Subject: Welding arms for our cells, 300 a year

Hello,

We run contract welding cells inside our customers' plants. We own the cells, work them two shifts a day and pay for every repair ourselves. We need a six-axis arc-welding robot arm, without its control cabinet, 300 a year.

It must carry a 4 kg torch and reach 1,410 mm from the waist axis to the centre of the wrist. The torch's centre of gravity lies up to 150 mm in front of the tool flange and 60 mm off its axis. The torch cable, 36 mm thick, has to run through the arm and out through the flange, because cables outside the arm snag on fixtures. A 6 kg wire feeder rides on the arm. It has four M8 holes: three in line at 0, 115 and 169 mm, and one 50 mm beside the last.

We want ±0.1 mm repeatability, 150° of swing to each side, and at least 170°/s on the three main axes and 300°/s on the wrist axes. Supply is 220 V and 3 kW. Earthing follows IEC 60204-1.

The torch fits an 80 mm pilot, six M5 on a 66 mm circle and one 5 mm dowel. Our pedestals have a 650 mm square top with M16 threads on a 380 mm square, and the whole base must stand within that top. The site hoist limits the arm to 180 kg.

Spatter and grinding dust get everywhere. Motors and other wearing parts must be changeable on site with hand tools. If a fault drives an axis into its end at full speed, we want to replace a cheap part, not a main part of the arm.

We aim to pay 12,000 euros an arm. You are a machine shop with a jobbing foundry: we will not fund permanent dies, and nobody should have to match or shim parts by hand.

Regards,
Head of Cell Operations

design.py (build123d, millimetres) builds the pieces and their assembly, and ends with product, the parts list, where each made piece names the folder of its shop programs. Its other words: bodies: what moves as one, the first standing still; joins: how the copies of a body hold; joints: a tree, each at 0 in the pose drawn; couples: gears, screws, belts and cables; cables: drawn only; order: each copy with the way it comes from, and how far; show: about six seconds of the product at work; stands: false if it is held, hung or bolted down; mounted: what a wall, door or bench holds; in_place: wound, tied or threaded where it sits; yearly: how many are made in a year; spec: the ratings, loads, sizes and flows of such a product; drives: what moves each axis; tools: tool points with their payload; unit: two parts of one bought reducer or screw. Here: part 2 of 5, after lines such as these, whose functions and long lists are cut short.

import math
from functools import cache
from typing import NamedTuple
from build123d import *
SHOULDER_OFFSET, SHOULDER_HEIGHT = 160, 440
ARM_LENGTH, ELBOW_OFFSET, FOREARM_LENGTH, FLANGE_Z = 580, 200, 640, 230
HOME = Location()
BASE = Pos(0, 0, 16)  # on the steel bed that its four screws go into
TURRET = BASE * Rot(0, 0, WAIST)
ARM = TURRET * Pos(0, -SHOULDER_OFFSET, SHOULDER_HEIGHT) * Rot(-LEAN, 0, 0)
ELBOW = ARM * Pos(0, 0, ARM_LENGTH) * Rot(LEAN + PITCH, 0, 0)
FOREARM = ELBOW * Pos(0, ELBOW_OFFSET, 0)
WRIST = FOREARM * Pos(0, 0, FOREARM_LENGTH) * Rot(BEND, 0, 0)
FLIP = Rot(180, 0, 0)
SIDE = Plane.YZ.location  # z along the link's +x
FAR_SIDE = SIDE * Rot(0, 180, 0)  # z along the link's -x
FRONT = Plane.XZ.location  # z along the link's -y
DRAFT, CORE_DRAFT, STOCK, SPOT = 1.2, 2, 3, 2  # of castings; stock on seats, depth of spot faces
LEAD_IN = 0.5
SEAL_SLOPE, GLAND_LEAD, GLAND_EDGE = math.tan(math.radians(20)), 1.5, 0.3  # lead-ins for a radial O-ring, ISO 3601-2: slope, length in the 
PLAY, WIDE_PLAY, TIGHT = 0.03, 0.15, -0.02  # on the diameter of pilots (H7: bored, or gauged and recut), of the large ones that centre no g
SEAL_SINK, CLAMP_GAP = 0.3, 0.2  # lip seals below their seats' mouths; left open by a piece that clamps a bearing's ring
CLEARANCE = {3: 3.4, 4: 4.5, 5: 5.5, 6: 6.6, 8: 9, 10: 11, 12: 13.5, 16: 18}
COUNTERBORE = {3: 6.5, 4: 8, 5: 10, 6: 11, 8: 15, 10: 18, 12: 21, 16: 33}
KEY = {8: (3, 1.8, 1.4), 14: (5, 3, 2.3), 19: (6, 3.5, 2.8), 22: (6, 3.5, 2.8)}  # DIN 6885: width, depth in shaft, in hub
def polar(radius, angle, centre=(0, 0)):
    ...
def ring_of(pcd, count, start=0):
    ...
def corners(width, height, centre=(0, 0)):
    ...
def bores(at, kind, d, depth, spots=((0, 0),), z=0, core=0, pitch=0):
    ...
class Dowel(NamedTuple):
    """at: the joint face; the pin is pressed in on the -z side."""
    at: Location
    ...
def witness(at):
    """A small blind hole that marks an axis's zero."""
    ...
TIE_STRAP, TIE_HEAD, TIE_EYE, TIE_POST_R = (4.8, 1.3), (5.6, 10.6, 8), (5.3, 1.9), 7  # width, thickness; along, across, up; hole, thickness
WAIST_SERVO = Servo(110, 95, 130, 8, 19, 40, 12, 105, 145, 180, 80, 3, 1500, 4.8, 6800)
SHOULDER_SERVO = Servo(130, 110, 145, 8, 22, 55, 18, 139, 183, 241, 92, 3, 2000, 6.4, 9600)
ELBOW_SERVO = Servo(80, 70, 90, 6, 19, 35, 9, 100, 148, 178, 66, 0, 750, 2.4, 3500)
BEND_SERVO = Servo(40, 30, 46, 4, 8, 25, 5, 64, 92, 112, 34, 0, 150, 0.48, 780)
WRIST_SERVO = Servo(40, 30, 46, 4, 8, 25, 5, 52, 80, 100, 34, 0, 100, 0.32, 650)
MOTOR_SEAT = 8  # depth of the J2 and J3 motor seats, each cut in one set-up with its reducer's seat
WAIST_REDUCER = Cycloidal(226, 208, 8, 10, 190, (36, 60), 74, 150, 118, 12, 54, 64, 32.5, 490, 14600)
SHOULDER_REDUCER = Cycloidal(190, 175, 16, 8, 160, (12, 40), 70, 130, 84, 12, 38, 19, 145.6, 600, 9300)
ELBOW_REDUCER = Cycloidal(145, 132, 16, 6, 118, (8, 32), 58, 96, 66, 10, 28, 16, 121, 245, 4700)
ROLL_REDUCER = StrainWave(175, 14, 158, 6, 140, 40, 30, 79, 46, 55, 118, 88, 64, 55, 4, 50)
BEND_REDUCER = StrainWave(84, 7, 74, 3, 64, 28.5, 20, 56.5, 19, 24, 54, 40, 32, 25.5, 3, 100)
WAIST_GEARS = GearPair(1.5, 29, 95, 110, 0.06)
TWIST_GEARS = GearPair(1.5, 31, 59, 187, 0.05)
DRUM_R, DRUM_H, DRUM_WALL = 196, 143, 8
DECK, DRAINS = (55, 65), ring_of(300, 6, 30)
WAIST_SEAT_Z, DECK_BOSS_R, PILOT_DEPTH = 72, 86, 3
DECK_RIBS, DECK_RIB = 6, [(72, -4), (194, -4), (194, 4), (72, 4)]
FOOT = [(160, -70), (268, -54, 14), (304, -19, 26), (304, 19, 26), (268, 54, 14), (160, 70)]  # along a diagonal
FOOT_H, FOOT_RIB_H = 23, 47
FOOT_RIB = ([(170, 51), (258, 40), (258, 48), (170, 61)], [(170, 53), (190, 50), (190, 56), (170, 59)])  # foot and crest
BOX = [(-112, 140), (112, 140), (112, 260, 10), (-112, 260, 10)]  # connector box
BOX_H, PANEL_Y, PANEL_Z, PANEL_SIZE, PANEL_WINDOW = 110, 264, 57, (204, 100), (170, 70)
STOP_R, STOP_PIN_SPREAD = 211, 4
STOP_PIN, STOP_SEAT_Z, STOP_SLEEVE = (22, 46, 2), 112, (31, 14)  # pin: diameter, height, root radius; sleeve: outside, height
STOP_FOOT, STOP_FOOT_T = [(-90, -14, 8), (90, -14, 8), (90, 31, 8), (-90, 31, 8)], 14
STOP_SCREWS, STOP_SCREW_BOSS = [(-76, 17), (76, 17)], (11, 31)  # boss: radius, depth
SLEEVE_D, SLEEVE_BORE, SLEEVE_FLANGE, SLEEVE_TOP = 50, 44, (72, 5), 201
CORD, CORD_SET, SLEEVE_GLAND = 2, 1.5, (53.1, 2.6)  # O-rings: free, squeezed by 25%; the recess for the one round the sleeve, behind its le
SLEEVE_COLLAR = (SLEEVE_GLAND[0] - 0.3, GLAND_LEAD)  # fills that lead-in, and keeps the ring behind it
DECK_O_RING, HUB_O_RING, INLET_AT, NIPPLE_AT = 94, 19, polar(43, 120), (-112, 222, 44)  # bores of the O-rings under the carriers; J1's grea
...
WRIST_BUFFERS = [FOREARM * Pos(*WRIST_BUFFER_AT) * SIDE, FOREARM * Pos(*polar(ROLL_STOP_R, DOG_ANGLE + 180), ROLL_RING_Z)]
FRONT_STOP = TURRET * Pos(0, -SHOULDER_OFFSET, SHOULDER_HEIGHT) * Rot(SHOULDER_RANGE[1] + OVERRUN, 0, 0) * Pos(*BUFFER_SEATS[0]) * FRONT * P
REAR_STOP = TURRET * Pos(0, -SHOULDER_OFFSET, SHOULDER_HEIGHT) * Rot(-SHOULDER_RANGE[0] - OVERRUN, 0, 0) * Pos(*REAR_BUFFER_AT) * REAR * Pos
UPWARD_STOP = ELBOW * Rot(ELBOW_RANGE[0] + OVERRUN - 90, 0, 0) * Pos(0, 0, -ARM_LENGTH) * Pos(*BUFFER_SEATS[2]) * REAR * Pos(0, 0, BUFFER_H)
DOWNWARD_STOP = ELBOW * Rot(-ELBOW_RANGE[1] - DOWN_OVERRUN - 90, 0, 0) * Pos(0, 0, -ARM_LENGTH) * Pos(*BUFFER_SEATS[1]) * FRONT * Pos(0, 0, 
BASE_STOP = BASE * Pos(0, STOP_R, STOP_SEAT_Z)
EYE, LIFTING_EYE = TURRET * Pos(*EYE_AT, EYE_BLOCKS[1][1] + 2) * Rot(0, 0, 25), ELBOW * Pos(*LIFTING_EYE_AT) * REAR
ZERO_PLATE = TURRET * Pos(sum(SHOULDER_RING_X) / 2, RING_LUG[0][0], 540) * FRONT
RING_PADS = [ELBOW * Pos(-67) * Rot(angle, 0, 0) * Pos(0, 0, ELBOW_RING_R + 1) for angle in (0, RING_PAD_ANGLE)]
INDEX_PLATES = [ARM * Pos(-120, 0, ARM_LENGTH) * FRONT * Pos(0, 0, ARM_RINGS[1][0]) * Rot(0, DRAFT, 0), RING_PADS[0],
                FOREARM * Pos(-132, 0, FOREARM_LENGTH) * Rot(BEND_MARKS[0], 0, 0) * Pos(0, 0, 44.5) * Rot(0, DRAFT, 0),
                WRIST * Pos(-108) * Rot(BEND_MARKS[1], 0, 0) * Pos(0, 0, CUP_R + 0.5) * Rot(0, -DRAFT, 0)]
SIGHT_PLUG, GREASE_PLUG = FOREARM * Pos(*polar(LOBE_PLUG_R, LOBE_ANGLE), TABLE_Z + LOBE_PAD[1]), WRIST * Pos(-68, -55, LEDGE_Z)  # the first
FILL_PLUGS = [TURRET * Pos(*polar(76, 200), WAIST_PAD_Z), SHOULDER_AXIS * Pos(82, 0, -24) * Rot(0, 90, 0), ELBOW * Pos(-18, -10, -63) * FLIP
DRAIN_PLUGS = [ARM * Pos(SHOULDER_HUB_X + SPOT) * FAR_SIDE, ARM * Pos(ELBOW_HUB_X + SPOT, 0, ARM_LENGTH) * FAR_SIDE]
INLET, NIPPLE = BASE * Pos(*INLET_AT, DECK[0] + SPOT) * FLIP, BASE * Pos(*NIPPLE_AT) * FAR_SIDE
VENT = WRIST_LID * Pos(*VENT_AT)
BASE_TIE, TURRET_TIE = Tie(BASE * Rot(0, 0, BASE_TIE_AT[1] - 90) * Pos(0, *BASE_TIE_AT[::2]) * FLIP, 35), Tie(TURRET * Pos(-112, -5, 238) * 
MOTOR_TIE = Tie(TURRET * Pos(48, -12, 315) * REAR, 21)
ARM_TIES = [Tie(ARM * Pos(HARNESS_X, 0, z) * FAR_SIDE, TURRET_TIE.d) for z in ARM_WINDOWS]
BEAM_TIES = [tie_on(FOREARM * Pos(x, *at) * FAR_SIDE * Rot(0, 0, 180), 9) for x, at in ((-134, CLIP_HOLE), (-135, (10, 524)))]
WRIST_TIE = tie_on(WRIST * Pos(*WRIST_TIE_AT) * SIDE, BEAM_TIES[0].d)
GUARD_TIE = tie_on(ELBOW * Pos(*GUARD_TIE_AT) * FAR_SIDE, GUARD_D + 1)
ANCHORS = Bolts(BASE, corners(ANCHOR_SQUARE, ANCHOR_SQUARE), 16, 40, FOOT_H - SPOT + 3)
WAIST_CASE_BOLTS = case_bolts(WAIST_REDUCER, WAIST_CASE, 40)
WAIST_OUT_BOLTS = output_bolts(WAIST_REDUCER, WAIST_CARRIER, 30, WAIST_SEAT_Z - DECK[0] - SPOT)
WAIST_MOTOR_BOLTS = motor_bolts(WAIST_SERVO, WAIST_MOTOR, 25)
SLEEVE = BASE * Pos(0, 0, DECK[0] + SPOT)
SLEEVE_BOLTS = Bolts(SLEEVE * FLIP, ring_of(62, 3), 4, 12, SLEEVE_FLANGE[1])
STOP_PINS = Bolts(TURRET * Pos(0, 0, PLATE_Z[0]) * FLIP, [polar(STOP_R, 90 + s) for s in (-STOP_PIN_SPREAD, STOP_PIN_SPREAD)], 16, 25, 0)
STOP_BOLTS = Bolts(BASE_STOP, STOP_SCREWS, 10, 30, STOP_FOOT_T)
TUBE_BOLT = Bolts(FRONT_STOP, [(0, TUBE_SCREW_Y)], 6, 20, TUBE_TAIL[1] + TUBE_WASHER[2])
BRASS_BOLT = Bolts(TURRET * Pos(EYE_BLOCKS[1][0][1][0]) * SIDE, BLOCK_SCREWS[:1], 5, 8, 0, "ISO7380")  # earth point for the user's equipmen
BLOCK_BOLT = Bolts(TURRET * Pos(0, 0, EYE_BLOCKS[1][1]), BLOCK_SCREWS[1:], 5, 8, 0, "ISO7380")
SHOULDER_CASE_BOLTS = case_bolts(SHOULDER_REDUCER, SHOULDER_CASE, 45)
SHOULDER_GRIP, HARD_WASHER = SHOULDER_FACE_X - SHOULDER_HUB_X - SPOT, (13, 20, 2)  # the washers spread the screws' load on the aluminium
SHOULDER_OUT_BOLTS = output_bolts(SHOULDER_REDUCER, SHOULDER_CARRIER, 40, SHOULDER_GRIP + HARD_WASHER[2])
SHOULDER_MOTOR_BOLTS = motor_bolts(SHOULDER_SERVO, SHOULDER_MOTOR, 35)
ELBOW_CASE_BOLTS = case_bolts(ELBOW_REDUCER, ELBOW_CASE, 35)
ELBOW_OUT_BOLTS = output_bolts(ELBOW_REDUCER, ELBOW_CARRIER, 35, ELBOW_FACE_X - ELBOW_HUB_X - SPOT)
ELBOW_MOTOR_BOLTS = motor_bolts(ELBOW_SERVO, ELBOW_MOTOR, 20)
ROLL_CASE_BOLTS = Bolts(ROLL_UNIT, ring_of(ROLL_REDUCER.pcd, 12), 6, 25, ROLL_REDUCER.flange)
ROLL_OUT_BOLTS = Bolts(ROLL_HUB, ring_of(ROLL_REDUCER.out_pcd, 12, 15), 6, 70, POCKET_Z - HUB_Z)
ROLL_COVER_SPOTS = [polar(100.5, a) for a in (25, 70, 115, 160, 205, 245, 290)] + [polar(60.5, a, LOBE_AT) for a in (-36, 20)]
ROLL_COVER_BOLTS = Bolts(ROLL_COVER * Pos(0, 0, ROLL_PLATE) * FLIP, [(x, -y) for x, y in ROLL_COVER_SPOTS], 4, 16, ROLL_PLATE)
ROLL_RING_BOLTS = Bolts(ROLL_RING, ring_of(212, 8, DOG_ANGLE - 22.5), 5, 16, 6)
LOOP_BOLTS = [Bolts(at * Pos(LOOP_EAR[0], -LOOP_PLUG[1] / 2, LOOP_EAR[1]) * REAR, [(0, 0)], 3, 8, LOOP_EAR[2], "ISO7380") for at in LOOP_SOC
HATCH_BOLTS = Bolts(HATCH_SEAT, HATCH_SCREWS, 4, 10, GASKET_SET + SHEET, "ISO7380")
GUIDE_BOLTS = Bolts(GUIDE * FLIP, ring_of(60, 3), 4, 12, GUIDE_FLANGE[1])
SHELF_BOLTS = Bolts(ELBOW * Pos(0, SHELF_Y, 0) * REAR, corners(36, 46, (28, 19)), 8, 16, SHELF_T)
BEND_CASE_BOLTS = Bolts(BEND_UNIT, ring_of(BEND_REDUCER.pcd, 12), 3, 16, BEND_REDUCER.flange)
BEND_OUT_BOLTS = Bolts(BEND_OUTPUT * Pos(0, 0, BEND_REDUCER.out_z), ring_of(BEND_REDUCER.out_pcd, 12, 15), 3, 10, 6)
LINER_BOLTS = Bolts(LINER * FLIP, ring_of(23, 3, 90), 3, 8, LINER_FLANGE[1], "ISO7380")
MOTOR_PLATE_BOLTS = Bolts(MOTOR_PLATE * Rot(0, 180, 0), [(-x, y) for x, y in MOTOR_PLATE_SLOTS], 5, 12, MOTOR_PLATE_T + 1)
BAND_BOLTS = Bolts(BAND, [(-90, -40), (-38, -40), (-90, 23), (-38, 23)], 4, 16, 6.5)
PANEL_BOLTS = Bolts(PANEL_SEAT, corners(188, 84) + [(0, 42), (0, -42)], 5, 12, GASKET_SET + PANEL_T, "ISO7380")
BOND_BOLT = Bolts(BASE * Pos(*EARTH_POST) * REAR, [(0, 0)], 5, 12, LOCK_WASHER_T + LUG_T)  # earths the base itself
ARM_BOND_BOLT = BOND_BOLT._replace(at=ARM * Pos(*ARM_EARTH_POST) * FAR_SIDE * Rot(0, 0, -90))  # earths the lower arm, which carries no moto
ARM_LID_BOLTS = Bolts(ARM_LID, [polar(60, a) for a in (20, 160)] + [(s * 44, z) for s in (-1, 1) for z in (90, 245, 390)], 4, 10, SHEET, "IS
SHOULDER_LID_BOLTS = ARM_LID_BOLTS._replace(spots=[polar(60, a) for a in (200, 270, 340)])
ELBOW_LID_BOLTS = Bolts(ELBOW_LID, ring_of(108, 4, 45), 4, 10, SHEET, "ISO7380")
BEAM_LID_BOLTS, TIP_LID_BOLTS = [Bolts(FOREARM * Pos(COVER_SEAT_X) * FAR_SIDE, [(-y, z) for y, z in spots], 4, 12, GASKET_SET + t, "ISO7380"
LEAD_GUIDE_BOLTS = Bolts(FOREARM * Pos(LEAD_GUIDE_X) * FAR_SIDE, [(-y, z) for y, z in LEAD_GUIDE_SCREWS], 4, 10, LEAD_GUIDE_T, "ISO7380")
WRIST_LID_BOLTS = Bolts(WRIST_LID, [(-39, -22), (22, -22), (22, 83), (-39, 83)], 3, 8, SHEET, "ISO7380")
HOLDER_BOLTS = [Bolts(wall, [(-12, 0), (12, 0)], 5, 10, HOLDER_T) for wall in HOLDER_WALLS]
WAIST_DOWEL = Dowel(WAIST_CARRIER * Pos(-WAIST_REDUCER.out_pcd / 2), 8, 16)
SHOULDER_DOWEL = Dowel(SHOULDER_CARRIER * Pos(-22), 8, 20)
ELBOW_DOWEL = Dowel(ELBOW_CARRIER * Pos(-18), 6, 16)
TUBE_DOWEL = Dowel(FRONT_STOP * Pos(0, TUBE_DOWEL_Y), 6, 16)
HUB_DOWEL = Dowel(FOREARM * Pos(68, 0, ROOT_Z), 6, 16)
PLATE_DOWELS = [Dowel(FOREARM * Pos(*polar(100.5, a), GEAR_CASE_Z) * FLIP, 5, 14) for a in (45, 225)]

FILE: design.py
BODY_DOWELS = [Dowel(BAND * Pos(x, y), 4, 12) for x, y in ((-76, -39), (-38, 10))]


# ================================================================ sketches and features
def lobes(circles, inset=0):
    """The outline that a taut band makes round circles (x, y, r), counter-clockwise; r < 0 lies outside it."""
    circles = [(Vector(x, y), r - inset) for x, y, r in circles]
    runs = []
    for (p, a), (q, b) in zip(circles, circles[1:] + circles[:1]):
        out = (q - p).normalized().rotate(Axis.Z, -math.degrees(math.acos((a - b) / (q - p).length)))
        runs.append((p + out * a, q + out * b, out))
    edges = []
    for (centre, r), before, after in zip(circles, runs[-1:] + runs[:-1], runs):
        if (before[1] - after[0]).length > 1e-6:
            edges.append(Edge.make_tangent_arc(before[1], before[2].rotate(Axis.Z, 90), after[0]))
        edges.append(Edge.make_line(after[0], after[1]))
    return Face(Wire(edges))


def outline(points, inset=0):
    """A polygon whose corners (x, y, r) are rounded."""
    if sum(p[0] * q[1] - q[0] * p[1] for p, q in zip(points, points[1:] + points[:1])) < 0:
        points = points[::-1]
    circles = []
    for before, corner, after in zip(points[-1:] + points[:-1], points, points[1:] + points[:1]):
        at, r = Vector(*corner[:2]), corner[2] if len(corner) > 2 else 0
        a, b = (at - Vector(*before[:2])).normalized(), (Vector(*after[:2]) - at).normalized()
        turn = math.copysign(1, a.cross(b).Z)
        r = turn * max(r - turn * inset, 3) if r and inset else turn * r
        centre = at + (a + b).rotate(Axis.Z, 90) * ((r + inset) / (1 + a.dot(b)))
        circles.append((centre.X, centre.Y, r))
    return lobes(circles)


def disc(radius, at=(0, 0)):
    return Pos(*at) * Face(Wire.make_circle(radius))


def oblong(width, height, radius=0, at=(0, 0)):
    return outline([(x, y, radius) for x, y in corners(width, height, at)])


def slab(face, start, end, on=HOME, lean=0, edge=0):
    """The face, laid on a frame and drawn from one height to another, with draft and a rounded far edge."""
    foot = Plane(on * Pos(0, 0, start) * (HOME if end > start else FLIP))
    with BuildPart() as block:
        extrude(on * Pos(0, 0, start) * face, amount=abs(end - start), dir=foot.z_dir)
        if lean:
            draft([f for f in block.faces() if abs(f.normal_at().dot(foot.z_dir)) < 0.5], foot, lean)
        if edge:
            fillet(block.faces().filter_by(foot).sort_by(Axis((0, 0, 0), foot.z_dir))[-1].edges(), edge)
    return block.part


def slot(width, ends, angle, at=(0, 0)):
    """Round-ended, along the angle; its ends' centres lie so far behind and before that place."""
    return lobes([(*polar(s, angle, at), width / 2) for s in (-ends[0], ends[1])])


def section(points):
    """Half a turned piece, from (r, z) points."""
    return Face(Wire.make_polygon([(r, 0, z) for r, z in points]))


def tube(inner, outer, low, high):
    return section([(inner / 2, low), (outer / 2, low), (outer / 2, high), (inner / 2, high)])


def hexagon(across):
    return outline(ring_of(across / math.cos(math.pi / 6), 6))

def gland_section(bore):
    """Half a gland, as (r, z): its mouth is a cone with rounded edges."""
    r = bore.d / 2
    mouth = r + GLAND_LEAD * SEAL_SLOPE
    return outline([(0, 1), (mouth + 1, 1), (mouth + 1, 0), (mouth, 0, GLAND_EDGE), (r, -GLAND_LEAD, GLAND_EDGE), (r, -bore.depth), (0, -bore.depth)])


def hole_shape(bore):
    r, deep, place = bore.d / 2, -bore.depth, Plane(bore.at, z_dir=bore.way).location
    if bore.kind == "gland":
        return place * Solid.revolve(FRONT * gland_section(bore), 360, Axis.Z)
    if bore.kind == "tap":  # the tap drill goes three pitches on
        wall = [(r, 0), (r, deep), (r - bore.pitch / 2, deep), (r - bore.pitch / 2, deep - 3 * bore.pitch)]
    elif bore.kind == "seat":
        wall = [(r + LEAD_IN, 0), (r, -LEAD_IN), (r, deep)]
    else:
        wall = [(r, 0), (r, deep)]
    point = 0.3 * bore.d * (bore.kind in ("ream", "blind"))
    return place * Solid.revolve(section([(0, 0), *wall, (0, wall[-1][1] - point)]), 360, Axis.Z)


def drill(holes):
    for kind in ("seat", "spot", "gland", "drill", "blind", "tap", "ream"):
        if shapes := [hole_shape(bore) for bore in holes if bore.kind == kind]:
            add(shapes, mode=Mode.SUBTRACT)


def plain(holes):
    """Holes of a bought part: threads without the tap drill's run-on."""
    return [bore._replace(kind="drill") for bore in holes]


def teeth(module, count, backlash):
    """Involute teeth, 20 degrees, the first on +x."""
    pitch = module * count / 2
    base, root, tip = pitch * math.cos(math.radians(20)), pitch - 1.25 * module, pitch + module
    involute = lambda r: math.tan(a := math.acos(min(base / r, 1))) - a
    half = lambda r: math.degrees((math.pi * module / 2 - backlash) / (2 * pitch) + involute(pitch) - involute(r))
    radii, edges = (root, pitch - 0.15 * module, tip), []
    for k in range(count):
        a = 360 * k / count
        up, down = [polar(r, a - half(r)) for r in radii], [polar(r, a + half(r)) for r in radii[::-1]]
        edges += [Edge.make_three_point_arc(*up), Edge.make_line(up[-1], down[0]), Edge.make_three_point_arc(*down), Edge.make_line(down[-1], polar(root, a + 360 / count - half(root)))]
    return Face(Wire(edges))


def cut_teeth(module, count, low, high, backlash):
    gaps = Face(Wire.make_circle(module * count / 2 + 3 * module), [teeth(module, count, backlash).outer_wire()])
    extrude(Pos(0, 0, low) * gaps, amount=high - low, dir=(0, 0, 1), mode=Mode.SUBTRACT)


def keyway(shaft, play=PLAY):
    width, _, depth = KEY[shaft]
    return oblong(shaft / 2 + depth, width + play, at=((shaft / 2 + depth) / 2, 0))


def blend(shape, radius):
    """Joins the shape on, with a fillet where the two meet."""
    add(shape)
    fillet(edges(Select.NEW), radius)


def round_edges(part, choose, radius):
    fillet([e for e in part.edges() if choose(e)], radius)


# ================================================================ castings
# Each has its outer form, the rooms that cores leave in it, and the holes that are machined.
def cast(form, rooms, holes=()):
    with BuildPart() as casting:
        add(form)
        add(rooms, mode=Mode.SUBTRACT)
        drill(holes)
    return casting.part


def in_frame(link, at):
    return link.inverse() * at


def socket_post(link, k, depth, foot):
    """A loop connector's ear is screwed to it. foot: the way to the floor that it stands on."""
    return slab(lobes([(0, 0, 5), (*foot, 5)]), 0, -depth, in_frame(link, LOOP_BOLTS[k].at))


def index_pad(link, plate, parting):
    at, half = in_frame(link, plate), INDEX_SIZE[1] / 2 + 1
    run = parting - at.position.X
    end = -math.copysign(INDEX_SIZE[0] / 2, run)
    with BuildPart() as pad:
        add(slab(outline([(end, half), (end, -half), (1.1 * run, -half - 1.5), (1.1 * run, half + 1.5)]), -4, 0, at))
        split(bisect_by=Plane.YZ.offset(parting), keep=Keep.TOP if run < 0 else Keep.BOTTOM)
    return pad.part


# ---------------------------------------------------------------- base
@cache
def base_form():
    with BuildPart() as base:
        add(slab(disc(DRUM_R), 0, DRUM_H, lean=DRAFT))
        for angle in range(45, 360, 90):
            blend(slab(outline(FOOT), 0, FOOT_H, Rot(0, 0, angle), DRAFT, 3), 4)
            for side in (1, -1):
                loft([Rot(0, 0, angle) * Pos(0, 0, z) * outline([(x, side * y, 2) for x, y in rib]) for rib, z in zip(FOOT_RIB, (FOOT_H - 1, FOOT_RIB_H))], ruled=True)
        add(slab(outline(BOX), 0, BOX_H, lean=DRAFT, edge=6))
        add(slab(oblong(*PANEL_SIZE, 8), -14, 0, PANEL_FACE))
        add(slab(outline(STOP_FOOT, 2), BOX_H - STOP_SEAT_Z - 1, 0, in_frame(BASE, BASE_STOP)))
        add(slab(disc(DRUM_R - DRUM_WALL - 3), DRUM_H + 1, DECK[1], lean=CORE_DRAFT, edge=6), mode=Mode.SUBTRACT)
        blend(slab(disc(DECK_BOSS_R), DECK[1] - 1, WAIST_SEAT_Z + PILOT_DEPTH, lean=5), 4)
    return base.part


@cache
def base_rooms():
    with BuildPart() as box:
        add(slab(oblong(PANEL_SIZE[0], PANEL_SIZE[1] - 7, 8, (0, -1.5)), BOX[0][1] - PANEL_Y, -12, PANEL_FACE, edge=4))
        add(slab(disc(DRUM_R), 0, DRUM_H, lean=DRAFT), mode=Mode.SUBTRACT)
        add([slab(disc(STOP_SCREW_BOSS[0], at), 0, -STOP_SCREW_BOSS[1], in_frame(BASE, BASE_STOP), edge=4) for at in STOP_SCREWS], mode=Mode.SUBTRACT)
        add(slab(disc(9), 1, -48, in_frame(BASE, BOND_BOLT.at)), mode=Mode.SUBTRACT)
    with BuildPart() as room:
        add(slab(disc(DRUM_R - DRUM_WALL), 0, DECK[0], lean=CORE_DRAFT, edge=6))
        with PolarLocations(0, DECK_RIBS):
            add(slab(outline(DECK_RIB), DECK[0] + 1, DECK[0] - 16, lean=CORE_DRAFT), mode=Mode.SUBTRACT)
        add(BASE_TIE.post(BASE, 14), mode=Mode.SUBTRACT)
        add(slab(disc(SLEEVE_D / 2 - STOCK), DECK[0] - 1, WAIST_SEAT_Z + PILOT_DEPTH))
        add(slab(oblong(PANEL_WINDOW[0] - 20, 39, 8, (0, -26.5)), -110, -20, PANEL_FACE))
        add(box.part)
        add(slab(oblong(*PANEL_WINDOW, 8), -13, 0, PANEL_FACE))
    return room.part


GLAND_DEPTH = GLAND_LEAD + SLEEVE_GLAND[1]
DRAIN_HOLES = bores(HOME, "drill", 6.6, DECK[1] - DECK[0], DRAINS, DECK[1])
BASE_HOLES = [
    *bores(in_frame(BASE, WAIST_CARRIER), "seat", WAIST_REDUCER.carrier + WIDE_PLAY, PILOT_DEPTH, z=PILOT_DEPTH),
    *bores(in_frame(BASE, SLEEVE) * FLIP, "spot", SLEEVE_FLANGE[0] + 4, SPOT, z=SPOT, core=SLEEVE_D - 2 * STOCK), *bores(in_frame(BASE, SLEEVE) * FLIP, "seat", SLEEVE_D + PLAY, 12, z=-GLAND_DEPTH, core=SLEEVE_D - 2 * STOCK),
    *bores(in_frame(BASE, SLEEVE) * FLIP, "gland", SLEEVE_GLAND[0], GLAND_DEPTH, core=SLEEVE_D - 2 * STOCK), *bores(in_frame(BASE, WAIST_CARRIER), "spot", DECK_O_RING + 2 * CORD, CORD_SET, core=SLEEVE_D - 2 * STOCK),
    *bores(in_frame(BASE, INLET), "spot", 18, SPOT, z=SPOT), *[b for port in (INLET, NIPPLE) for b in bores(in_frame(BASE, port), "tap", 10, 12, pitch=1)],
    *WAIST_OUT_BOLTS.clear(BASE, WAIST_OUT_BOLTS.grip + SPOT), *SLEEVE_BOLTS.tapped(BASE), *WAIST_DOWEL.pressed(BASE),
    *bores(HOME, "drill", CLEARANCE[16], FOOT_H, ANCHORS.spots, FOOT_H), *bores(HOME, "spot", COUNTERBORE[16], SPOT, ANCHORS.spots, FOOT_H),
    *PANEL_BOLTS.tapped(BASE), *STOP_BOLTS.tapped(BASE), *BASE_TIE.bolt.tapped(BASE),
    *bores(in_frame(BASE, BOND_BOLT.at), "spot", 20, 1, z=1), *BOND_BOLT.tapped(BASE), *witness(Rot(0, 0, WAIST_MARK) * Pos(DRUM_R - 2.5, 0, DRUM_H - 5) * SIDE)]


def make_base():
    return cast(base_form(), base_rooms(), BASE_HOLES + DRAIN_HOLES)


# ---------------------------------------------------------------- turret
SHOULDER_SIDE = in_frame(TURRET, SHOULDER_AXIS)


def leg(inset=0, low=LEG_Z[0], high=LEG_Z[1]):
    between = lambda z: [tuple(a + (b - a) * (z - LEG_Z[0]) / (LEG_Z[1] - LEG_Z[0]) for a, b in zip(p, q)) for p, q in zip(LEG_FOOT, LEG_TOP)]
    with BuildPart() as box:
        loft([Pos(0, 0, z) * outline(between(z), inset) for z in (low, high)], ruled=True)
    return box.part


def rear_pier():
    """Three walls and a thick roof, under the rear stop and behind the forward one; its hollow is open to the back."""
    (x, y), (width, length, wall), floor = PIER_AT, REAR_PIER, BRACKET_ROOM[0][1]
    with BuildPart() as pier:
        add(slab(oblong(width, length, 5, (x, y)), LEG_Z[0], BRACKET[-1][1] + 2))
        add(slab(oblong(width, 30, at=(x, BRACKET_Y[0] + 20)), LEG_Z[0], BRACKET[-1][1] - 4))
    return pier.part, slab(oblong(width - 2 * wall, PIER_ROOF_Z - floor, 12, (x, (floor + PIER_ROOF_Z) / 2)), -y - length / 2 - 1, -BRACKET_Y[0] - wall, FRONT, edge=4)


@cache
def turret_form():
    (left, right), (boss, corner, taper) = SHOULDER_RING_X, SHOULDER_BOSS
    with BuildPart() as upright:
        add(leg())
        add(slab(outline(CRADLE), SHOULDER_MOTOR_X - 4, 160, SIDE), mode=Mode.SUBTRACT)
        blend(slab(outline(CASE), LEG_Z[0], CASE_Z, lean=DRAFT, edge=4), 4)
    with BuildPart() as ring:
        add(slab(disc(SHOULDER_RING_R), left, right, SHOULDER_SIDE, edge=3))
        add(slab(outline(RING_LUG), left + 4, right - 4, SIDE, edge=2))
        add(slab(oblong(boss, boss, corner), right - 1, SHOULDER_MOTOR_X, SHOULDER_SIDE, taper))
        blend(slab(disc(10), -14, 0, in_frame(TURRET, FILL_PLUGS[1])), 3)
    with BuildPart() as rib:
        add(slab(outline(GUARD_RIB), *GUARD_RIB_X, SIDE))
        draft(rib.faces().filter_by(Axis.X), Plane.XY.offset(GUARD_RIB[0][1]), DRAFT)
        round_edges(rib, lambda e: abs(e.tangent_at(0.5).X) < 0.5 and (e @ 0.5).Z > GUARD_RIB[0][1] + 1, 2.5)
    with BuildPart() as groove:
        add(slab(disc(PLATE_R - RIM_WALL), PLATE_Z[0], UNDERSIDE_Z, lean=CORE_DRAFT, edge=4))
        add([slab(shape, PLATE_Z[0], UNDERSIDE_Z) for shape in (disc(SKIRT_R), oblong(STOP_BOSS, STOP_BOSS, at=(0, -STOP_R)))], mode=Mode.SUBTRACT)
    with BuildPart() as bracket:
        add(slab(outline(BRACKET), -BRACKET_Y[1], -BRACKET_Y[0], FRONT, edge=3))
        add(slab(outline(STOP_PAD), -BRACKET_Y[0] - 4, -STOP_PAD_Y, FRONT, edge=2))
        add([slab(oblong(*REAR_BLOCK[:2], 4), 0, REAR_BLOCK[2], in_frame(TURRET, REAR_STOP)), rear_pier()[0]])
        add(slab(outline(FRONT_BLOCK), 0, TUBE_D, in_frame(TURRET, FRONT_STOP)), mode=Mode.SUBTRACT)
        add(slab(outline(FRONT_BLOCK), 0, -FRONT_BLOCK_H, in_frame(TURRET, FRONT_STOP)))
    with BuildPart() as turret:
        add(slab(disc(PLATE_R), *PLATE_Z, lean=DRAFT, edge=4))
        blend(upright.part, 3)
        add([ring.part, slab(outline(CHEEK), left + 3, right - 4, SIDE)])
        add(slab(disc(SKIRT_R), PLATE_Z[0], SKIRT_Z, lean=DRAFT))
        add(slab(outline(CASE_PAD), PLATE_Z[1] - 1, CASE_Z - 2, lean=DRAFT, edge=1.5))
        for block, top in EYE_BLOCKS:
            add(slab(outline(block), CASE_Z - 1, top, lean=DRAFT, edge=1.5))
        add([slab(disc(12), -6, 0, in_frame(TURRET, EYE)), rib.part, slab(outline(RIB_LEDGE), GUARD_RIB_X[1] - 4, GUARD_RIB_X[1] + 5, SIDE)])
        add([bracket.part, slab(outline(PIER_GUSSET), *PIER_GUSSET_X, SIDE), slab(outline(PIER_BLEND), -PIER_BLEND_Y[1], -PIER_BLEND_Y[0], FRONT)])
        add([TURRET_TIE.post(TURRET, 36), MOTOR_TIE.post(TURRET, 34)])
        add(slab(oblong(44, 20, 3), -4, 0, in_frame(TURRET, HOLDER_WALLS[0])))
        add(slab(lobes([(0, 0, 45), (*WAIST_GEARS.centre, 77), (*polar(76, 200), 14)]), PLATE_Z[1] - 1, WAIST_PAD_Z, lean=5))
        add([slab(disc(SKIRT_R - RIM_WALL), SKIRT_Z - 1, UNDERSIDE_Z, lean=CORE_DRAFT, edge=5), groove.part], mode=Mode.SUBTRACT)
        blend(slab(disc(HUB_R), UNDERSIDE_Z + 1, WAIST_SEAT_Z + WAIST_REDUCER.flange[1], lean=DRAFT), 5)
        add(slab(disc(36, WAIST_GEARS.centre), UNDERSIDE_Z + 1, SKIRT_Z - 4, lean=DRAFT))
    return turret.part


@cache
def turret_rooms():
    hub_z, seat_x = WAIST_SEAT_Z + WAIST_REDUCER.flange[1], SHOULDER_FACE_X + SHOULDER_REDUCER.length + 2
    pier, pier_hollow = rear_pier()
    with BuildPart() as room:
        add(leg(LEG_WALL, PLATE_Z[1] + 2, CRADLE[1][1] - LEG_WALL))
        add(slab(outline(LEG_WINDOW), 20, 95, FRONT))
        add(slab(outline(CASE_ROOM), PLATE_Z[1] + 2, CASE_Z - LEG_WALL, lean=CORE_DRAFT, edge=2))
        add(slab(lobes([(*polar(152, 0), 20), (*polar(152, 40), 20)]), UNDERSIDE_Z - 1, PLATE_Z[1] + 3))
        add(slab(outline(BRACKET_ROOM), -BRACKET_Y[1] - 1, -BRACKET_Y[0] - 9, FRONT))
        add(pier, mode=Mode.SUBTRACT)
        add(pier_hollow)
        add(slab(disc(GUARD_D / 2 + 2, GUARD_FOOT), BRACKET_ROOM[-1][1] - 4, BRACKET[-1][1]))
        add(slab(disc(GEAR_ROOM_R), hub_z, GEAR_ROOM_Z, lean=CORE_DRAFT, edge=4))
        add(slab(disc(27, WAIST_GEARS.centre), GEAR_ROOM_Z - 4, SKIRT_Z + 1))
        add(slab(disc(WAIST_SERVO.pilot / 2 - 5, WAIST_GEARS.centre), PLATE_Z[1] - 3, WAIST_PAD_Z))
        add(slab(disc(26, WAIST_GEARS.centre), GEAR_ROOM_Z - 6, PLATE_Z[1]))
        add(slab(disc(SLEEVE_D / 2 + 4), GEAR_ROOM_Z - 1, WAIST_PAD_Z))
        add(slab(disc(SHOULDER_REDUCER.spigot / 2 - STOCK), SHOULDER_RING_X[0], seat_x + 4, SHOULDER_SIDE))
        add([slab(disc(SHOULDER_SERVO.pilot / 2 + s * STOCK), seat_x, x, SHOULDER_SIDE) for s, x in ((1, SHOULDER_MOTOR_X - MOTOR_SEAT + 0.5), (-1, SHOULDER_MOTOR_X))])
    return room.part


TURRET_HOLES = [
    *bores(in_frame(TURRET, WAIST_CASE_BOLTS.at), "seat", WAIST_REDUCER.spigot + PLAY, 16, core=2 * GEAR_ROOM_R - 2),
    *WAIST_CASE_BOLTS.tapped(TURRET), *STOP_PINS.tapped(TURRET, PLATE_Z[1] - PLATE_Z[0] + 4),
    *bores(in_frame(TURRET, WAIST_MOTOR), "seat", WAIST_SERVO.pilot + PLAY, 5, core=WAIST_SERVO.pilot - 10), *WAIST_MOTOR_BOLTS.tapped(TURRET),
    *bores(Pos(0, 0, WAIST_PAD_Z), "seat", SLEEVE_SEAL[1], SLEEVE_SEAL[2] + SEAL_SINK, core=SLEEVE_D + 8),
    *bores(in_frame(TURRET, SHOULDER_CASE_BOLTS.at), "seat", SHOULDER_REDUCER.spigot + PLAY, 32, core=SHOULDER_REDUCER.spigot - 2 * STOCK),
    *SHOULDER_CASE_BOLTS.tapped(TURRET), *TUBE_BOLT.tapped(TURRET), *TUBE_DOWEL.pressed(TURRET),
    *bores(in_frame(TURRET, SHOULDER_MOTOR), "seat", SHOULDER_SERVO.pilot + PLAY, MOTOR_SEAT, core=SHOULDER_SERVO.pilot - 2 * STOCK), *SHOULDER_MOTOR_BOLTS.tapped(TURRET),
    *bores(in_frame(TURRET, EYE), "tap", 8, 17), *HOLDER_BOLTS[0].tapped(TURRET), *TURRET_TIE.bolt.tapped(TURRET), *MOTOR_TIE.bolt.tapped(TURRET),
    *BRASS_BOLT.tapped(TURRET), *BLOCK_BOLT.tapped(TURRET), *witness(Rot(0, 0, WAIST_MARK) * Pos(SKIRT_R, 0, SKIRT_Z + 4) * SIDE), *bores(Pos(SHOULDER_RING_X[1] - 4) * SIDE, "blind", 4, 8, [LOCK_PIN_HOLE]),
    *[b for plug in FILL_PLUGS[:2] for b in bores(in_frame(TURRET, plug), "tap", 10, 29, pitch=1)],
    *bores(Pos(EYE_BLOCKS[0][0][1][0]) * SIDE, "tap", 8, 12, BLOCK_HOLES), *bores(Pos(SHOULDER_RING_X[1] - 4) * SIDE, "tap", 10, 18, [LOCK_HOLE])]


def make_turret():
    return cast(turret_form(), turret_rooms(), TURRET_HOLES)


# ---------------------------------------------------------------- lower arm
ARM_ENDS = ((0, 0), (0, ARM_LENGTH))


@cache
def arm_form():
    outer, parting, inner = ARM_X
    with BuildPart() as back:
        add(slab(lobes(ARM_PROFILE), parting, outer, SIDE, DRAFT))
        add(slab(outline([(*p, 60 * (k == 1)) for k, p in enumerate(ARM_SLOPE)]), -120, 120, FRONT), mode=Mode.SUBTRACT)
        round_edges(back, lambda e: e.bounding_box().max.X < parting - 5 and abs(e.tangent_at(0.5).X) < 0.9 and not (e.geom_type == GeomType.LINE and abs(e.tangent_at(0.5).Y) > 0.99), 5)
    with BuildPart() as front:
        add(slab(lobes(ARM_PROFILE), parting, inner, SIDE, DRAFT, 6))
        add([slab(shape, inner + 1, parting - 1, SIDE, 4) for shape in (disc(ARM_RINGS[0][0] + 6), oblong(240, 2 * ARM_STEP_Z))], mode=Mode.SUBTRACT)
    with BuildPart() as arm:
        add([back.part, front.part])
        for at, (ring_r, ring_x), (boss_r, boss_x) in zip(ARM_ENDS, ARM_RINGS, ARM_BOSSES):
            add(slab(disc(ring_r, at), parting, ring_x, SIDE, DRAFT, 3))
            add(slab(disc(boss_r, at), parting, boss_x, SIDE, DRAFT))
        add(slab(disc(ELBOW_COVER_R + 1, ARM_ENDS[1]), parting, ELBOW_COVER_X, SIDE, DRAFT))
        blocks = [(at, BUFFER_BLOCK, top) for at, top in zip(BUFFER_SEATS, BUFFER_BLOCK_X)] + [(REAR_BUFFER_AT, REAR_BUFFER_BLOCK, BUFFER_BLOCK_X[0])]
        for (x, y, z), size, top in blocks:
            ends = [top] + [x - size / 2] * (x - size / 2 < parting)
            add([slab(oblong(34, size, 4, (y - math.copysign(17 - SPOT, y), z)), parting, end, SIDE, DRAFT, 2) for end in ends])
        add([slab(lobes(LOCK_BOSS), inner - 6, LOCK_BOSS_X, SIDE, 3, 3), index_pad(ARM, INDEX_PLATES[0], parting)])
    return arm.part

@cache
def arm_rooms():
    outer = ARM_X[0]
    with BuildPart() as room:
        add(slab(lobes(ARM_PROFILE, ARM_WALL + 1), outer, ARM_X[2], SIDE))
        add(slab(outline([(*p, 4) for p in ARM_ROOM]), -120, 120, FRONT), mode=Mode.INTERSECT)
        add(slab(outline(FRONT_BOSS), ARM_X[2], FRONT_BOSS_X, SIDE, edge=3), mode=Mode.SUBTRACT)
        for _, y, z in BUFFER_SEATS[1:]:
            face, end = math.copysign(FEED_RIB_Y, y), z - BUFFER_BOSS / 2
            add(slab(outline([(face, end, 6), (y, end, 6), (y, ARM_LENGTH, 6), (face, ARM_LENGTH, 6)]), ARM_X[2], FEED_RIB_X, SIDE, edge=3), mode=Mode.SUBTRACT)
        x, y, z = REAR_BUFFER_AT
        add(slab(oblong(56, REAR_BUFFER_BLOCK, 6, (y - 8, z)), x - REAR_BUFFER_BLOCK / 2 + 2, ARM_X[2], SIDE), mode=Mode.SUBTRACT)
        add(slab(disc(8), 1, ARM_EARTH_POST[0] - ARM_X[2], in_frame(ARM, ARM_BOND_BOLT.at), -DRAFT), mode=Mode.SUBTRACT)
        add([slab(disc(7, (-y, z)), outer, outer + 18, SIDE) for y, z in ARM_LID_BOLTS.spots + SHOULDER_LID_BOLTS.spots], mode=Mode.SUBTRACT)
        add([tie.post(ARM, 52) for tie in ARM_TIES], mode=Mode.SUBTRACT)
        _, y, z = in_frame(ARM, ARM_TIES[0].bolt.at).position
        for ends in (((y, z), (y, ARM_LENGTH)), (ARM_EARTH_POST[1:], (y, ARM_EARTH_POST[2]))):
            add(slab(lobes([(*at, POST_RIB[0] / 2) for at in ends]), ARM_X[2], ARM_X[2] - ARM_WALL - POST_RIB[1], SIDE), mode=Mode.SUBTRACT)
        add(slab(disc(SHOULDER_WINDOW_R), outer, SHOULDER_HUB_X, SIDE))
        for z in ARM_WINDOWS:
            add(slab(oblong(ARM_WINDOW[1], ARM_WINDOW[0], 25, (0, z)), outer, outer + 12, SIDE))
        add(slab(disc(ELBOW_POCKET_R, ARM_ENDS[1]), ELBOW_COVER_X, ELBOW_HUB_X, SIDE, CORE_DRAFT))
        add(slab(disc(GUARD_D / 2 + 2, (HARNESS_X, 0)), ARM_SLOPE[0][1], ARM_SLOPE[1][1]))
    return room.part


ARM_HOLES = [
    *bores(in_frame(ARM, SHOULDER_CARRIER), "seat", SHOULDER_REDUCER.carrier + WIDE_PLAY, PILOT_DEPTH, z=PILOT_DEPTH),
    *bores(in_frame(ARM, ELBOW_CARRIER), "seat", ELBOW_REDUCER.carrier + WIDE_PLAY, PILOT_DEPTH, z=PILOT_DEPTH),
    *SHOULDER_OUT_BOLTS._replace(grip=SHOULDER_GRIP).clear(ARM, SHOULDER_GRIP + SPOT), *ELBOW_OUT_BOLTS.clear(ARM, ELBOW_OUT_BOLTS.grip + SPOT),
    *SHOULDER_DOWEL.pressed(ARM), *ELBOW_DOWEL.pressed(ARM), *ARM_LID_BOLTS.tapped(ARM), *SHOULDER_LID_BOLTS.tapped(ARM), *ELBOW_LID_BOLTS.tapped(ARM),
    *[b for plug in DRAIN_PLUGS for b in bores(in_frame(ARM, plug), "spot", 18, SPOT, z=SPOT) + bores(in_frame(ARM, plug), "tap", 10, 25, pitch=1)],
    *[b for seat in (SHOULDER_CARRIER, ELBOW_CARRIER) for b in bores(in_frame(ARM, seat), "spot", HUB_O_RING + 2 * CORD, CORD_SET)],
    *witness(Pos(ARM_X[2]) * SIDE * Pos(RING_LUG[0][0] + SHOULDER_OFFSET, in_frame(TURRET, ZERO_PLATE).position.Z + ZERO_TICK - SHOULDER_HEIGHT)),
    *bores(Pos(LOCK_BOSS_X) * SIDE, "blind", 4, 8, LOCK_PIN_HOLES),
    *[b for seat in BUFFERS for b in bores(in_frame(ARM, seat), "spot", BUFFER_D + 1, SPOT + 8, z=SPOT + 8) + bores(in_frame(ARM, seat), "tap", BUFFER_M, 14)],
    *bores(Pos(LOCK_BOSS_X) * SIDE, "tap", 10, 18, [LOCK_BOSS[0][:2]]), *[b for tie in ARM_TIES for b in tie.bolt.tapped(ARM)],
    *bores(in_frame(ARM, REAR_BUFFER), "spot", REAR_BUFFER_SIZE[0] + 1, SPOT + 2, z=SPOT + 2), *bores(in_frame(ARM, REAR_BUFFER), "tap", REAR_BUFFER_SIZE[2], 14),
    *bores(in_frame(ARM, ARM_BOND_BOLT.at), "spot", 19, 1, z=1), *ARM_BOND_BOLT.tapped(ARM)]


def make_lower_arm():
    return cast(arm_form(), arm_rooms(), ARM_HOLES)


# ---------------------------------------------------------------- elbow housing
ROLL_AXIS = (0, ELBOW_OFFSET)
ROLL_LOBE = (LOBE_AT[0], ELBOW_OFFSET + LOBE_AT[1])
ROLL_PLATE_OUTLINE = [(0, 0, 107), (*LOBE_AT, LOBE_R)]


@cache
def elbow_form():
    left, step, right = ELBOW_RING_X
    with BuildPart() as elbow:
        add([slab(lobes(WEB), WEB_X, right, SIDE, edge=4), slab(disc(ELBOW_RING_R), left, step, SIDE)])
        add(slab(oblong(86, 86, 8), 0, ELBOW_MOTOR_X, SIDE))
        add([slab(outline(RING_STOP), left + 2, step - 2, SIDE, edge=3), *[index_pad(ELBOW, pad, WEB_X + 6) for pad in RING_PADS]])
        add(slab(lobes([(*ROLL_AXIS, GEAR_CASE_R), (-60, 76, 8), (*ROLL_LOBE, LOBE_R + 1)]), GEAR_CASE_Z + 3, TABLE_Z, lean=DRAFT, edge=3))
        add(slab(lobes(ROLL_PLATE_OUTLINE), GEAR_CASE_Z, GEAR_CASE_Z + 4, Pos(*ROLL_AXIS)))
        add(slab(outline(TABLE), TABLE_Z - 10, TABLE_Z + 1, edge=2))
        add(slab(outline(TABLE_BOX), TABLE_Z - 9, TABLE_BOX_Z, edge=4))
        add(slab(disc(COLLAR_R, ROLL_AXIS), TABLE_Z - 4, COLLAR_Z, lean=DRAFT))
        add(slab(lobes([(*polar(24, LOBE_ANGLE, ROLL_AXIS), 86), (*ROLL_LOBE, LOBE_PAD[0])]), TABLE_Z - 1, TABLE_Z + LOBE_PAD[1], lean=5))
        add(slab(oblong(24, COLLAR_TAB[1], 3, (COLLAR_TAB[2] - 12, 0)), TABLE_Z - 1, COLLAR_Z - 1, Pos(*ROLL_AXIS) * Rot(0, 0, COLLAR_TAB[0]), DRAFT))
        add([slab(outline(shape), TABLE_Z, TABLE_Z + height, lean=5) for shape, height in ((TABLE_STEP, 4), (TABLE_STRIP, 2.5))])
        add(slab(oblong(*ELBOW_PAD[:2], 3, (-5, 0)), 0, ELBOW_PAD[2], in_frame(ELBOW, UPWARD_STOP)))
        add(slab(oblong(*DOWN_PAD[:2], 3), 0, DOWN_PAD[2], in_frame(ELBOW, DOWNWARD_STOP)))
        add(slab(lobes([(0, 0, TIE_POST_R), (0, TABLE_BOX_Z - GUARD_TIE_AT[2], TIE_POST_R)]), 0, -14, in_frame(ELBOW, GUARD_TIE.bolt.at)))
        add(slab(oblong(*HATCH_SIZE, 5), -6, 0, in_frame(ELBOW, HATCH_SEAT)))
        add(slab(disc(LOBE_BOSS[0], ROLL_COVER_SPOTS[-2]), GEAR_CASE_Z + 3, GEAR_CASE_Z + 3 + LOBE_BOSS[1], Pos(*ROLL_AXIS), DRAFT, 2))
        eye_x, eye_y, eye_z = LIFTING_EYE_AT
        add(slab(outline([(eye_x + s * EYE_PAD_R, y, 3) for s, y in ((1, eye_y - 24), (1, eye_y + STOCK), (-1, eye_y + STOCK), (-1, eye_y - 30))]), GEAR_CASE_Z + 3, eye_z + EYE_PAD_R + 1, lean=DRAFT, edge=2))
        add(slab(oblong(44, 20, 3), -5, 0, in_frame(ELBOW, HOLDER_WALLS[1])))
    return elbow.part


@cache
def elbow_rooms():
    left, seat_x = ELBOW_RING_X[0], ELBOW_FACE_X + ELBOW_REDUCER.length + 2
    ledge = ROLL_SEAT_Z - 17
    (pocket_left, pocket_right), (floor, roof) = TABLE_POCKET
    with BuildPart() as room:
        add(slab(disc(ELBOW_REDUCER.spigot / 2 - STOCK), left, seat_x + 4, SIDE))
        add(slab(disc(50), seat_x, -8, SIDE, edge=8))
        add([slab(disc(ELBOW_SERVO.pilot / 2 + s * STOCK), seat_x, x, SIDE) for s, x in ((1, ELBOW_MOTOR_X - MOTOR_SEAT + 0.5), (-1, ELBOW_MOTOR_X))])
        add(slab(outline(WEB_POCKET), *WEB_POCKET_X, SIDE))
        add(slab(outline(CASE_RECESS), *CASE_RECESS_Z))
        add(slab(disc(95, ROLL_AXIS), GEAR_CASE_Z - STOCK, ledge, edge=4))
        add([slab(shape, GEAR_CASE_Z - STOCK, ledge - 1) for shape in (disc(55, ROLL_LOBE), lobes([(*ROLL_AXIS, 50), (*ROLL_LOBE, 36)]))])
        add(slab(lobes([(*polar(r, LOBE_ANGLE + a, ROLL_AXIS), 16) for r, a in ((140, -13), (LOBE_PLUG_R, 0), (140, 13), (128, 0))]), ledge - 4, TABLE_Z - 8))
        add(slab(disc(ROLL_REDUCER.body / 2 - STOCK, ROLL_AXIS), ledge - 1, ROLL_SEAT_Z + 4))
        add(slab(disc(ROLL_ROOM_R, ROLL_AXIS), ROLL_SEAT_Z + SPOT, COLLAR_Z))
        add(slab(outline(TABLE_ROOM), floor, roof))
        add(slab(outline([(pocket_left - POCKET_WALLS[0], 50), (-70, 50), (-70, POCKET_Y + POCKET_WALLS[1]), (pocket_left - POCKET_WALLS[0], POCKET_Y + POCKET_WALLS[1], 6)]), floor, roof), mode=Mode.SUBTRACT)
        add(slab(outline([(pocket_left, floor + 1, 5), (pocket_right, floor + 1, 5), (pocket_right, roof - 5, 5), (pocket_left, roof - 5, 5)]), -50, -POCKET_Y, FRONT, edge=3))
        add(slab(oblong(*HATCH_WINDOW, 4), -12, 0, in_frame(ELBOW, HATCH_SEAT)))
        add(slab(disc(GUARD_D / 2 + 2, GUARD_HEAD), TABLE_BOX_Z, floor + 1))
        add(slab(disc(13, LEAD_EXIT), TABLE_BOX_Z, floor + 1))
        add([slab(outline(well), low, high) for well, low, high in LOOP_WELLS])
        add([socket_post(ELBOW, k, depth, (10, 0)) for k, depth in enumerate((5, 22))], mode=Mode.SUBTRACT)
    return room.part


ELBOW_HOLES = [
    *bores(in_frame(ELBOW, ELBOW_CASE_BOLTS.at), "seat", ELBOW_REDUCER.spigot + PLAY, 28, core=ELBOW_REDUCER.spigot - 2 * STOCK), *ELBOW_CASE_BOLTS.tapped(ELBOW),
    *bores(in_frame(ELBOW, ELBOW_MOTOR), "seat", ELBOW_SERVO.pilot + PLAY, MOTOR_SEAT, core=ELBOW_SERVO.pilot - 2 * STOCK), *ELBOW_MOTOR_BOLTS.tapped(ELBOW),
    *bores(in_frame(ELBOW, ROLL_UNIT), "spot", ROLL_REDUCER.od + 3, SPOT, z=SPOT, core=ROLL_REDUCER.body - 2 * STOCK),
    *bores(in_frame(ELBOW, ROLL_UNIT), "seat", ROLL_REDUCER.body + WIDE_PLAY, 18, core=ROLL_REDUCER.body - 2 * STOCK), *ROLL_CASE_BOLTS.tapped(ELBOW, 20),
    *ROLL_RING_BOLTS.tapped(ELBOW), *ROLL_COVER_BOLTS.tapped(ELBOW), *SHELF_BOLTS.tapped(ELBOW), *HOLDER_BOLTS[1].tapped(ELBOW), *HATCH_BOLTS.tapped(ELBOW),
    *[b for bolts in (*LOOP_BOLTS[:2], GUARD_TIE.bolt) for b in bolts.tapped(ELBOW)],
    *bores(in_frame(ELBOW, ROLL_RING), "seat", LOOP_SEAT + WIDE_PLAY, COLLAR_Z - LOOP_FLOOR_Z, core=2 * ROLL_ROOM_R), *[b for dowel in PLATE_DOWELS for b in dowel.pressed(ELBOW)],
    *bores(in_frame(ELBOW, LIFTING_EYE), "spot", 36, STOCK, z=STOCK), *bores(in_frame(ELBOW, LIFTING_EYE), "tap", 12, 24), *bores(Pos(LOBE_HOLE) * FRONT, "tap", 5, 9),
    *bores(in_frame(ELBOW, SIGHT_PLUG), "tap", 16, 16, pitch=1), *bores(in_frame(ELBOW, FILL_PLUGS[2]), "tap", 10, 17, pitch=1), *bores(Pos(ELBOW_RING_X[2]) * SIDE, "tap", 6, 10, RING_HOLES)]


def make_elbow_housing():
    return cast(elbow_form(), elbow_rooms(), ELBOW_HOLES)


# ---------------------------------------------------------------- forearm
TILTED = Pos(0, 0, RIM_Z) * Rot(-RIM_TILT, 0, 0) * Pos(0, 0, -RIM_Z) * FRONT


def beam_end(k):
    """The outline of the root's or the tip's cover."""
    with BuildSketch() as end:
        add(lobes(BEAM_PROFILE, 1))
        add(oblong(FOREARM_LENGTH, FOREARM_LENGTH, at=(0, COVER_ENDS[k] + (k - 0.5) * FOREARM_LENGTH)), mode=Mode.INTERSECT)
        for step in (-6, 6):  # rounds its corners
            offset(amount=step)
    return end.face()


def beam_middle():
    return oblong(FOREARM_LENGTH, BEAM_MIDDLE[1] - BEAM_MIDDLE[0], at=(0, sum(BEAM_MIDDLE) / 2))


def lead_slot():
    at, length, width = LEAD_SLOT
    return lobes([(at[0], at[1] + s * (length - width) / 2, width / 2) for s in (-1, 1)])


@cache
def forearm_form():
    outer, inner = BEAM_X
    with BuildPart() as air:
        add(slab(outline(BEAM_AIR), -160, 160, TILTED))
        add(slab(outline(GUSSET), -170, -GUSSET_Y, FRONT, edge=8), mode=Mode.SUBTRACT)

    def scooped(blank):
        with BuildPart() as body:
            add(blank)
            add(air.part, mode=Mode.SUBTRACT)
            fillet([e for e in edges(Select.NEW) if (e @ 0.5).X < 99 and (e @ 0.5).Z < 699], 5)
        return body.part

    with BuildPart() as forearm:
        add(scooped(slab(lobes(BEAM_PROFILE), outer, 100, SIDE, DRAFT)))
        add(scooped(slab(lobes(ROOT_PLAN), ROOT_Z - 10, 700)), mode=Mode.INTERSECT)
        add(slab(disc(NECK_R), ROOT_Z, ROOT_Z + 14))
        add([slab(beam_end(k), outer, COVER_SEAT_X, SIDE) for k in (0, 1)])
        for lug, angle, top in ROOT_LUGS:
            add(slab(outline(lug), ROOT_Z + 5, top, Rot(0, 0, angle), edge=3))
        add(slab(disc(BEND_REDUCER.od / 2 + 1, (0, FOREARM_LENGTH)), inner - 8, BEND_SEAT_X, SIDE))
        add([slab(disc(14), 0, -10, in_frame(FOREARM, WRIST_BUFFERS[0]), -5), index_pad(FOREARM, INDEX_PLATES[2], outer)])
    return forearm.part


@cache
def forearm_rooms():
    outer = BEAM_X[0]
    frame, length = BEND_SERVO.frame, BEND_SERVO.length
    with BuildPart() as room:
        add(slab(lobes(BEAM_PROFILE, BEAM_WALL), COVER_SEAT_X, -30, SIDE, 0.5))
        add(slab(outline(BEAM_ROOM), -120, 120, TILTED), mode=Mode.INTERSECT)
        add(slab(beam_middle(), COVER_SEAT_X, outer + BEAM_WALL, SIDE), mode=Mode.SUBTRACT)
        # The J5 motor's pocket: round its frame, its plugs and its cap
        for width, height, y, radius, end in ((frame, frame, 0, 4, length - 11), (frame / 2, 7, frame / 2 + 3, 3, length - 7.5), (BEND_SERVO.cap, BEND_SERVO.cap, 0, BEND_SERVO.cap / 2, length)):
            add(slab(oblong(width + 2 * MOTOR_ROOM, height + 2 * (MOTOR_ROOM + MOTOR_TRAVEL), radius, (0, y)), -10, end + MOTOR_ROOM, in_frame(FOREARM, MOTOR_PLATE)))
        add(slab(disc(POCKET_R + 4), ROOT_Z, 400), mode=Mode.SUBTRACT)
        add([slab(disc(BEAM_BOSS_R, at), COVER_SEAT_X, COVER_SEAT_X + 18, SIDE) for at in ROOT_SCREWS + TIP_SCREWS], mode=Mode.SUBTRACT)
        for y, z in LEAD_GUIDE_SCREWS:
            add([slab(disc(5.5, (y, z)), LEAD_GUIDE_X - SPOT, BEND_SEAT_X, SIDE), slab(lobes([(y, z, 5), (y + math.copysign(10, y), z, 5)]), LEAD_GUIDE_X + 1, BEND_SEAT_X, SIDE)], mode=Mode.SUBTRACT)
        add([slab(disc(7.5, at), -SPOT, 110, in_frame(FOREARM, MOTOR_PLATE)) for at in MOTOR_PLATE_SLOTS], mode=Mode.SUBTRACT)
        add([*[socket_post(FOREARM, k, 15, (0, -20)) for k in (2, 3)], *[tie.post(FOREARM, 42) for tie in BEAM_TIES]], mode=Mode.SUBTRACT)
        add(slab(disc(10), -22, 0, in_frame(FOREARM, WRIST_BUFFERS[0])), mode=Mode.SUBTRACT)
        add(slab(disc(BEND_REDUCER.body / 2 - STOCK, (0, FOREARM_LENGTH)), outer + 20, BEND_SEAT_X, SIDE))
        add(slab(lead_slot(), ROOT_Z, ROOT_Z + 16))
        add(slab(disc(POCKET_R), POCKET_Z + SPOT, 440))
        add(slab(disc(GUIDE_D / 2 + 3), ROOT_Z, POCKET_Z + 3))
    return room.part

FOREARM_HOLES = [
    *bores(Pos(0, 0, ROOT_Z) * FLIP, "seat", 60 + PLAY, 5, core=GUIDE_D + 6), *HUB_DOWEL.slip(FOREARM),
    *ROLL_OUT_BOLTS.clear(FOREARM, ROLL_OUT_BOLTS.grip + SPOT, ROOT_Z - HUB_Z),
    *bores(in_frame(FOREARM, BEND_UNIT), "seat", BEND_REDUCER.body + PLAY, 32, core=BEND_REDUCER.body - 2 * STOCK), *BEND_CASE_BOLTS.tapped(FOREARM),
    *bores(in_frame(FOREARM, MOTOR_PLATE_BOLTS.at), "spot", 16, SPOT, MOTOR_PLATE_BOLTS.spots, SPOT),
    *bores(in_frame(FOREARM, LEAD_GUIDE_BOLTS.at), "spot", 12, SPOT, LEAD_GUIDE_BOLTS.spots, SPOT),
    *[b for bolts in (BEAM_LID_BOLTS, TIP_LID_BOLTS, LEAD_GUIDE_BOLTS, MOTOR_PLATE_BOLTS, *LOOP_BOLTS[2:], BEAM_TIES[1].bolt) for b in bolts.tapped(FOREARM)],
    *bores(Rot(0, 0, ROOT_LUGS[0][1]), "tap", 5, 8, LUG_HOLES, ROOT_LUGS[0][2])]
BEAM_HOLES = [*bores(in_frame(FOREARM, WRIST_BUFFERS[0]), "tap", 8, 25), *BEAM_TIES[0].bolt.tapped(FOREARM, 48)]  # through the beam's wall; the buffer's stud and the tie's screw shut them


def make_forearm():
    return cast(forearm_form(), forearm_rooms(), FOREARM_HOLES + BEAM_HOLES)


# ---------------------------------------------------------------- wrist body
@cache
def wrist_form():
    rim, parting, end = CUP_X
    with BuildPart() as body:
        add([slab(disc(CUP_R), parting, rim, SIDE, DRAFT), slab(disc(CUP_R), parting, end, SIDE, DRAFT, 4)])
        add([slab(outline(WRIST_BOX), parting, WRIST_BOX_X, SIDE, DRAFT), slab(outline(WRIST_BOX), parting, BEND_FACE_X, SIDE, DRAFT, 3)])
        add(index_pad(WRIST, INDEX_PLATES[3], parting))
    return body.part


@cache
def wrist_rooms():
    with BuildPart() as room:
        add([slab(outline(WRIST_ROOM), WRIST_BOX_X, WRIST_FLOOR_X, SIDE, edge=3), slab(disc(CUP_R - 7), CUP_X[2] - 6, WRIST_FLOOR_X, SIDE, edge=3)])
        add([slab(disc(5, at), WRIST_BOX_X, WRIST_BOX_X - 12, SIDE) for at in WRIST_LID_BOLTS.spots], mode=Mode.SUBTRACT)
        add(slab(oblong(22, 34, at=(15, 102)), WRIST_BOX_X, WRIST_BOX_X - 6, SIDE), mode=Mode.SUBTRACT)
        add(slab(lobes([(0, 0, TIE_POST_R), (-10, 0, TIE_POST_R)]), 0, -10, in_frame(WRIST, WRIST_TIE.bolt.at)), mode=Mode.SUBTRACT)
        add(slab(oblong(WRIST_SERVO.frame + 4, WRIST_SERVO.frame + 10, 6, (TWIST_GEARS.centre[0], TWIST_GEARS.centre[1] + 3)), WRIST_TOP - 14, WRIST_TOP + 4))
        add(slab(disc(BEND_REDUCER.od / 2 - 2), CUP_X[0], BEND_FACE_X - 5, SIDE, CORE_DRAFT))
    return room.part


WRIST_HOLES = [
    *bores(Pos(CUP_X[0]) * FAR_SIDE, "seat", BEND_REDUCER.od + 3, 16),
    *bores(Pos(BEND_FACE_X - 2) * FAR_SIDE, "seat", BEND_REDUCER.out_d + PLAY, 2),
    *bores(in_frame(WRIST, LINER) * FLIP, "spot", LINER_FLANGE[0] + 2, 1, z=1), *bores(Pos(BEND_FACE_X) * FAR_SIDE, "ream", LINER_D + PLAY, 9), *LINER_BOLTS.tapped(WRIST, 8),
    *[b for dowel in BODY_DOWELS for b in dowel.pressed(WRIST)], *bores(in_frame(WRIST, VENT), "tap", 5, 8), *bores(Pos(CUP_X[2]) * SIDE, "drill", 3, 7, [CUP_DRAIN]),
    *BEND_OUT_BOLTS.clear(WRIST, BEND_OUT_BOLTS.grip + SPOT), *BAND_BOLTS.tapped(WRIST), *WRIST_LID_BOLTS.tapped(WRIST)]


def make_wrist_body():
    return cast(wrist_form(), [wrist_rooms(), slab(oblong(300, 200), WRIST_TOP, WRIST_TOP + 10)], WRIST_HOLES + WRIST_TIE.bolt.tapped(WRIST))


# ================================================================ turned pieces
def turned(profile, holes=(), gear=None, shaft=0, play=PLAY):
    """Revolved from (r, z) points; then teeth (module, count, from, to, backlash), a keyway and holes."""
    with BuildPart() as piece:
        revolve(section(profile), Axis.Z)
        if gear:
            cut_teeth(*gear)
        if shaft:
            extrude(keyway(shaft, play), amount=max(z for _, z in profile), dir=(0, 0, 1), mode=Mode.SUBTRACT)
        drill(holes)
    return piece.part


def eased(points, size=LEAD_IN):
    """Chamfers the corners marked with a third value."""
    out = []
    for before, corner, after in zip(points[-1:] + points[:-1], points, points[1:] + points[:1]):
        at = Vector(*corner[:2])
        out += [tuple(at + (Vector(*p[:2]) - at).normalized() * (size * corner[2]))[:2] for p in (before, after)] if len(corner) > 2 else [corner]
    return out


def liner(d, bore, flange, top, slope=1, collar=None):
    nose = 2 * LEAD_IN
    foot = [(collar[0] / 2, 0), (collar[0] / 2, collar[1]), (d / 2, collar[1])] if collar else [(d / 2, 0)]
    return eased([(bore / 2, -flange[1], 3), (flange[0] / 2, -flange[1], 1), (flange[0] / 2, 0, 1), *foot, (d / 2, top - nose / slope), (d / 2 - nose, top), (bore / 2, top, 1)])


SLEEVE_PROFILE = liner(SLEEVE_D, SLEEVE_BORE, SLEEVE_FLANGE, SLEEVE_TOP - DECK[0] - SPOT, SEAL_SLOPE, SLEEVE_COLLAR)  # its nose is greased, and goes through the O-ring and the lip seal
SLEEVE_HOLES = SLEEVE_BOLTS.clear(SLEEVE)
GUIDE_PROFILE = liner(GUIDE_D, GUIDE_BORE, GUIDE_FLANGE, GUIDE_TOP - GEAR_CASE_Z + ROLL_PLATE)
GUIDE_HOLES = GUIDE_BOLTS.clear(GUIDE)
LINER_PROFILE = eased([(LINER_BORE / 2, -LINER_FLANGE[1], 1), (LINER_FLANGE[0] / 2, -LINER_FLANGE[1], 1), (LINER_FLANGE[0] / 2, 0), (LINER_D / 2, 0), (LINER_D / 2, LINER_LENGTH, 1), (LINER_BORE / 2, LINER_LENGTH, 1)])
LINER_HOLES = LINER_BOLTS.clear(LINER)


def make_cable_sleeve():
    return turned(SLEEVE_PROFILE, SLEEVE_HOLES)


def make_guide_tube():
    return turned(GUIDE_PROFILE, GUIDE_HOLES)


def make_wrist_liner():
    return turned(LINER_PROFILE, LINER_HOLES)
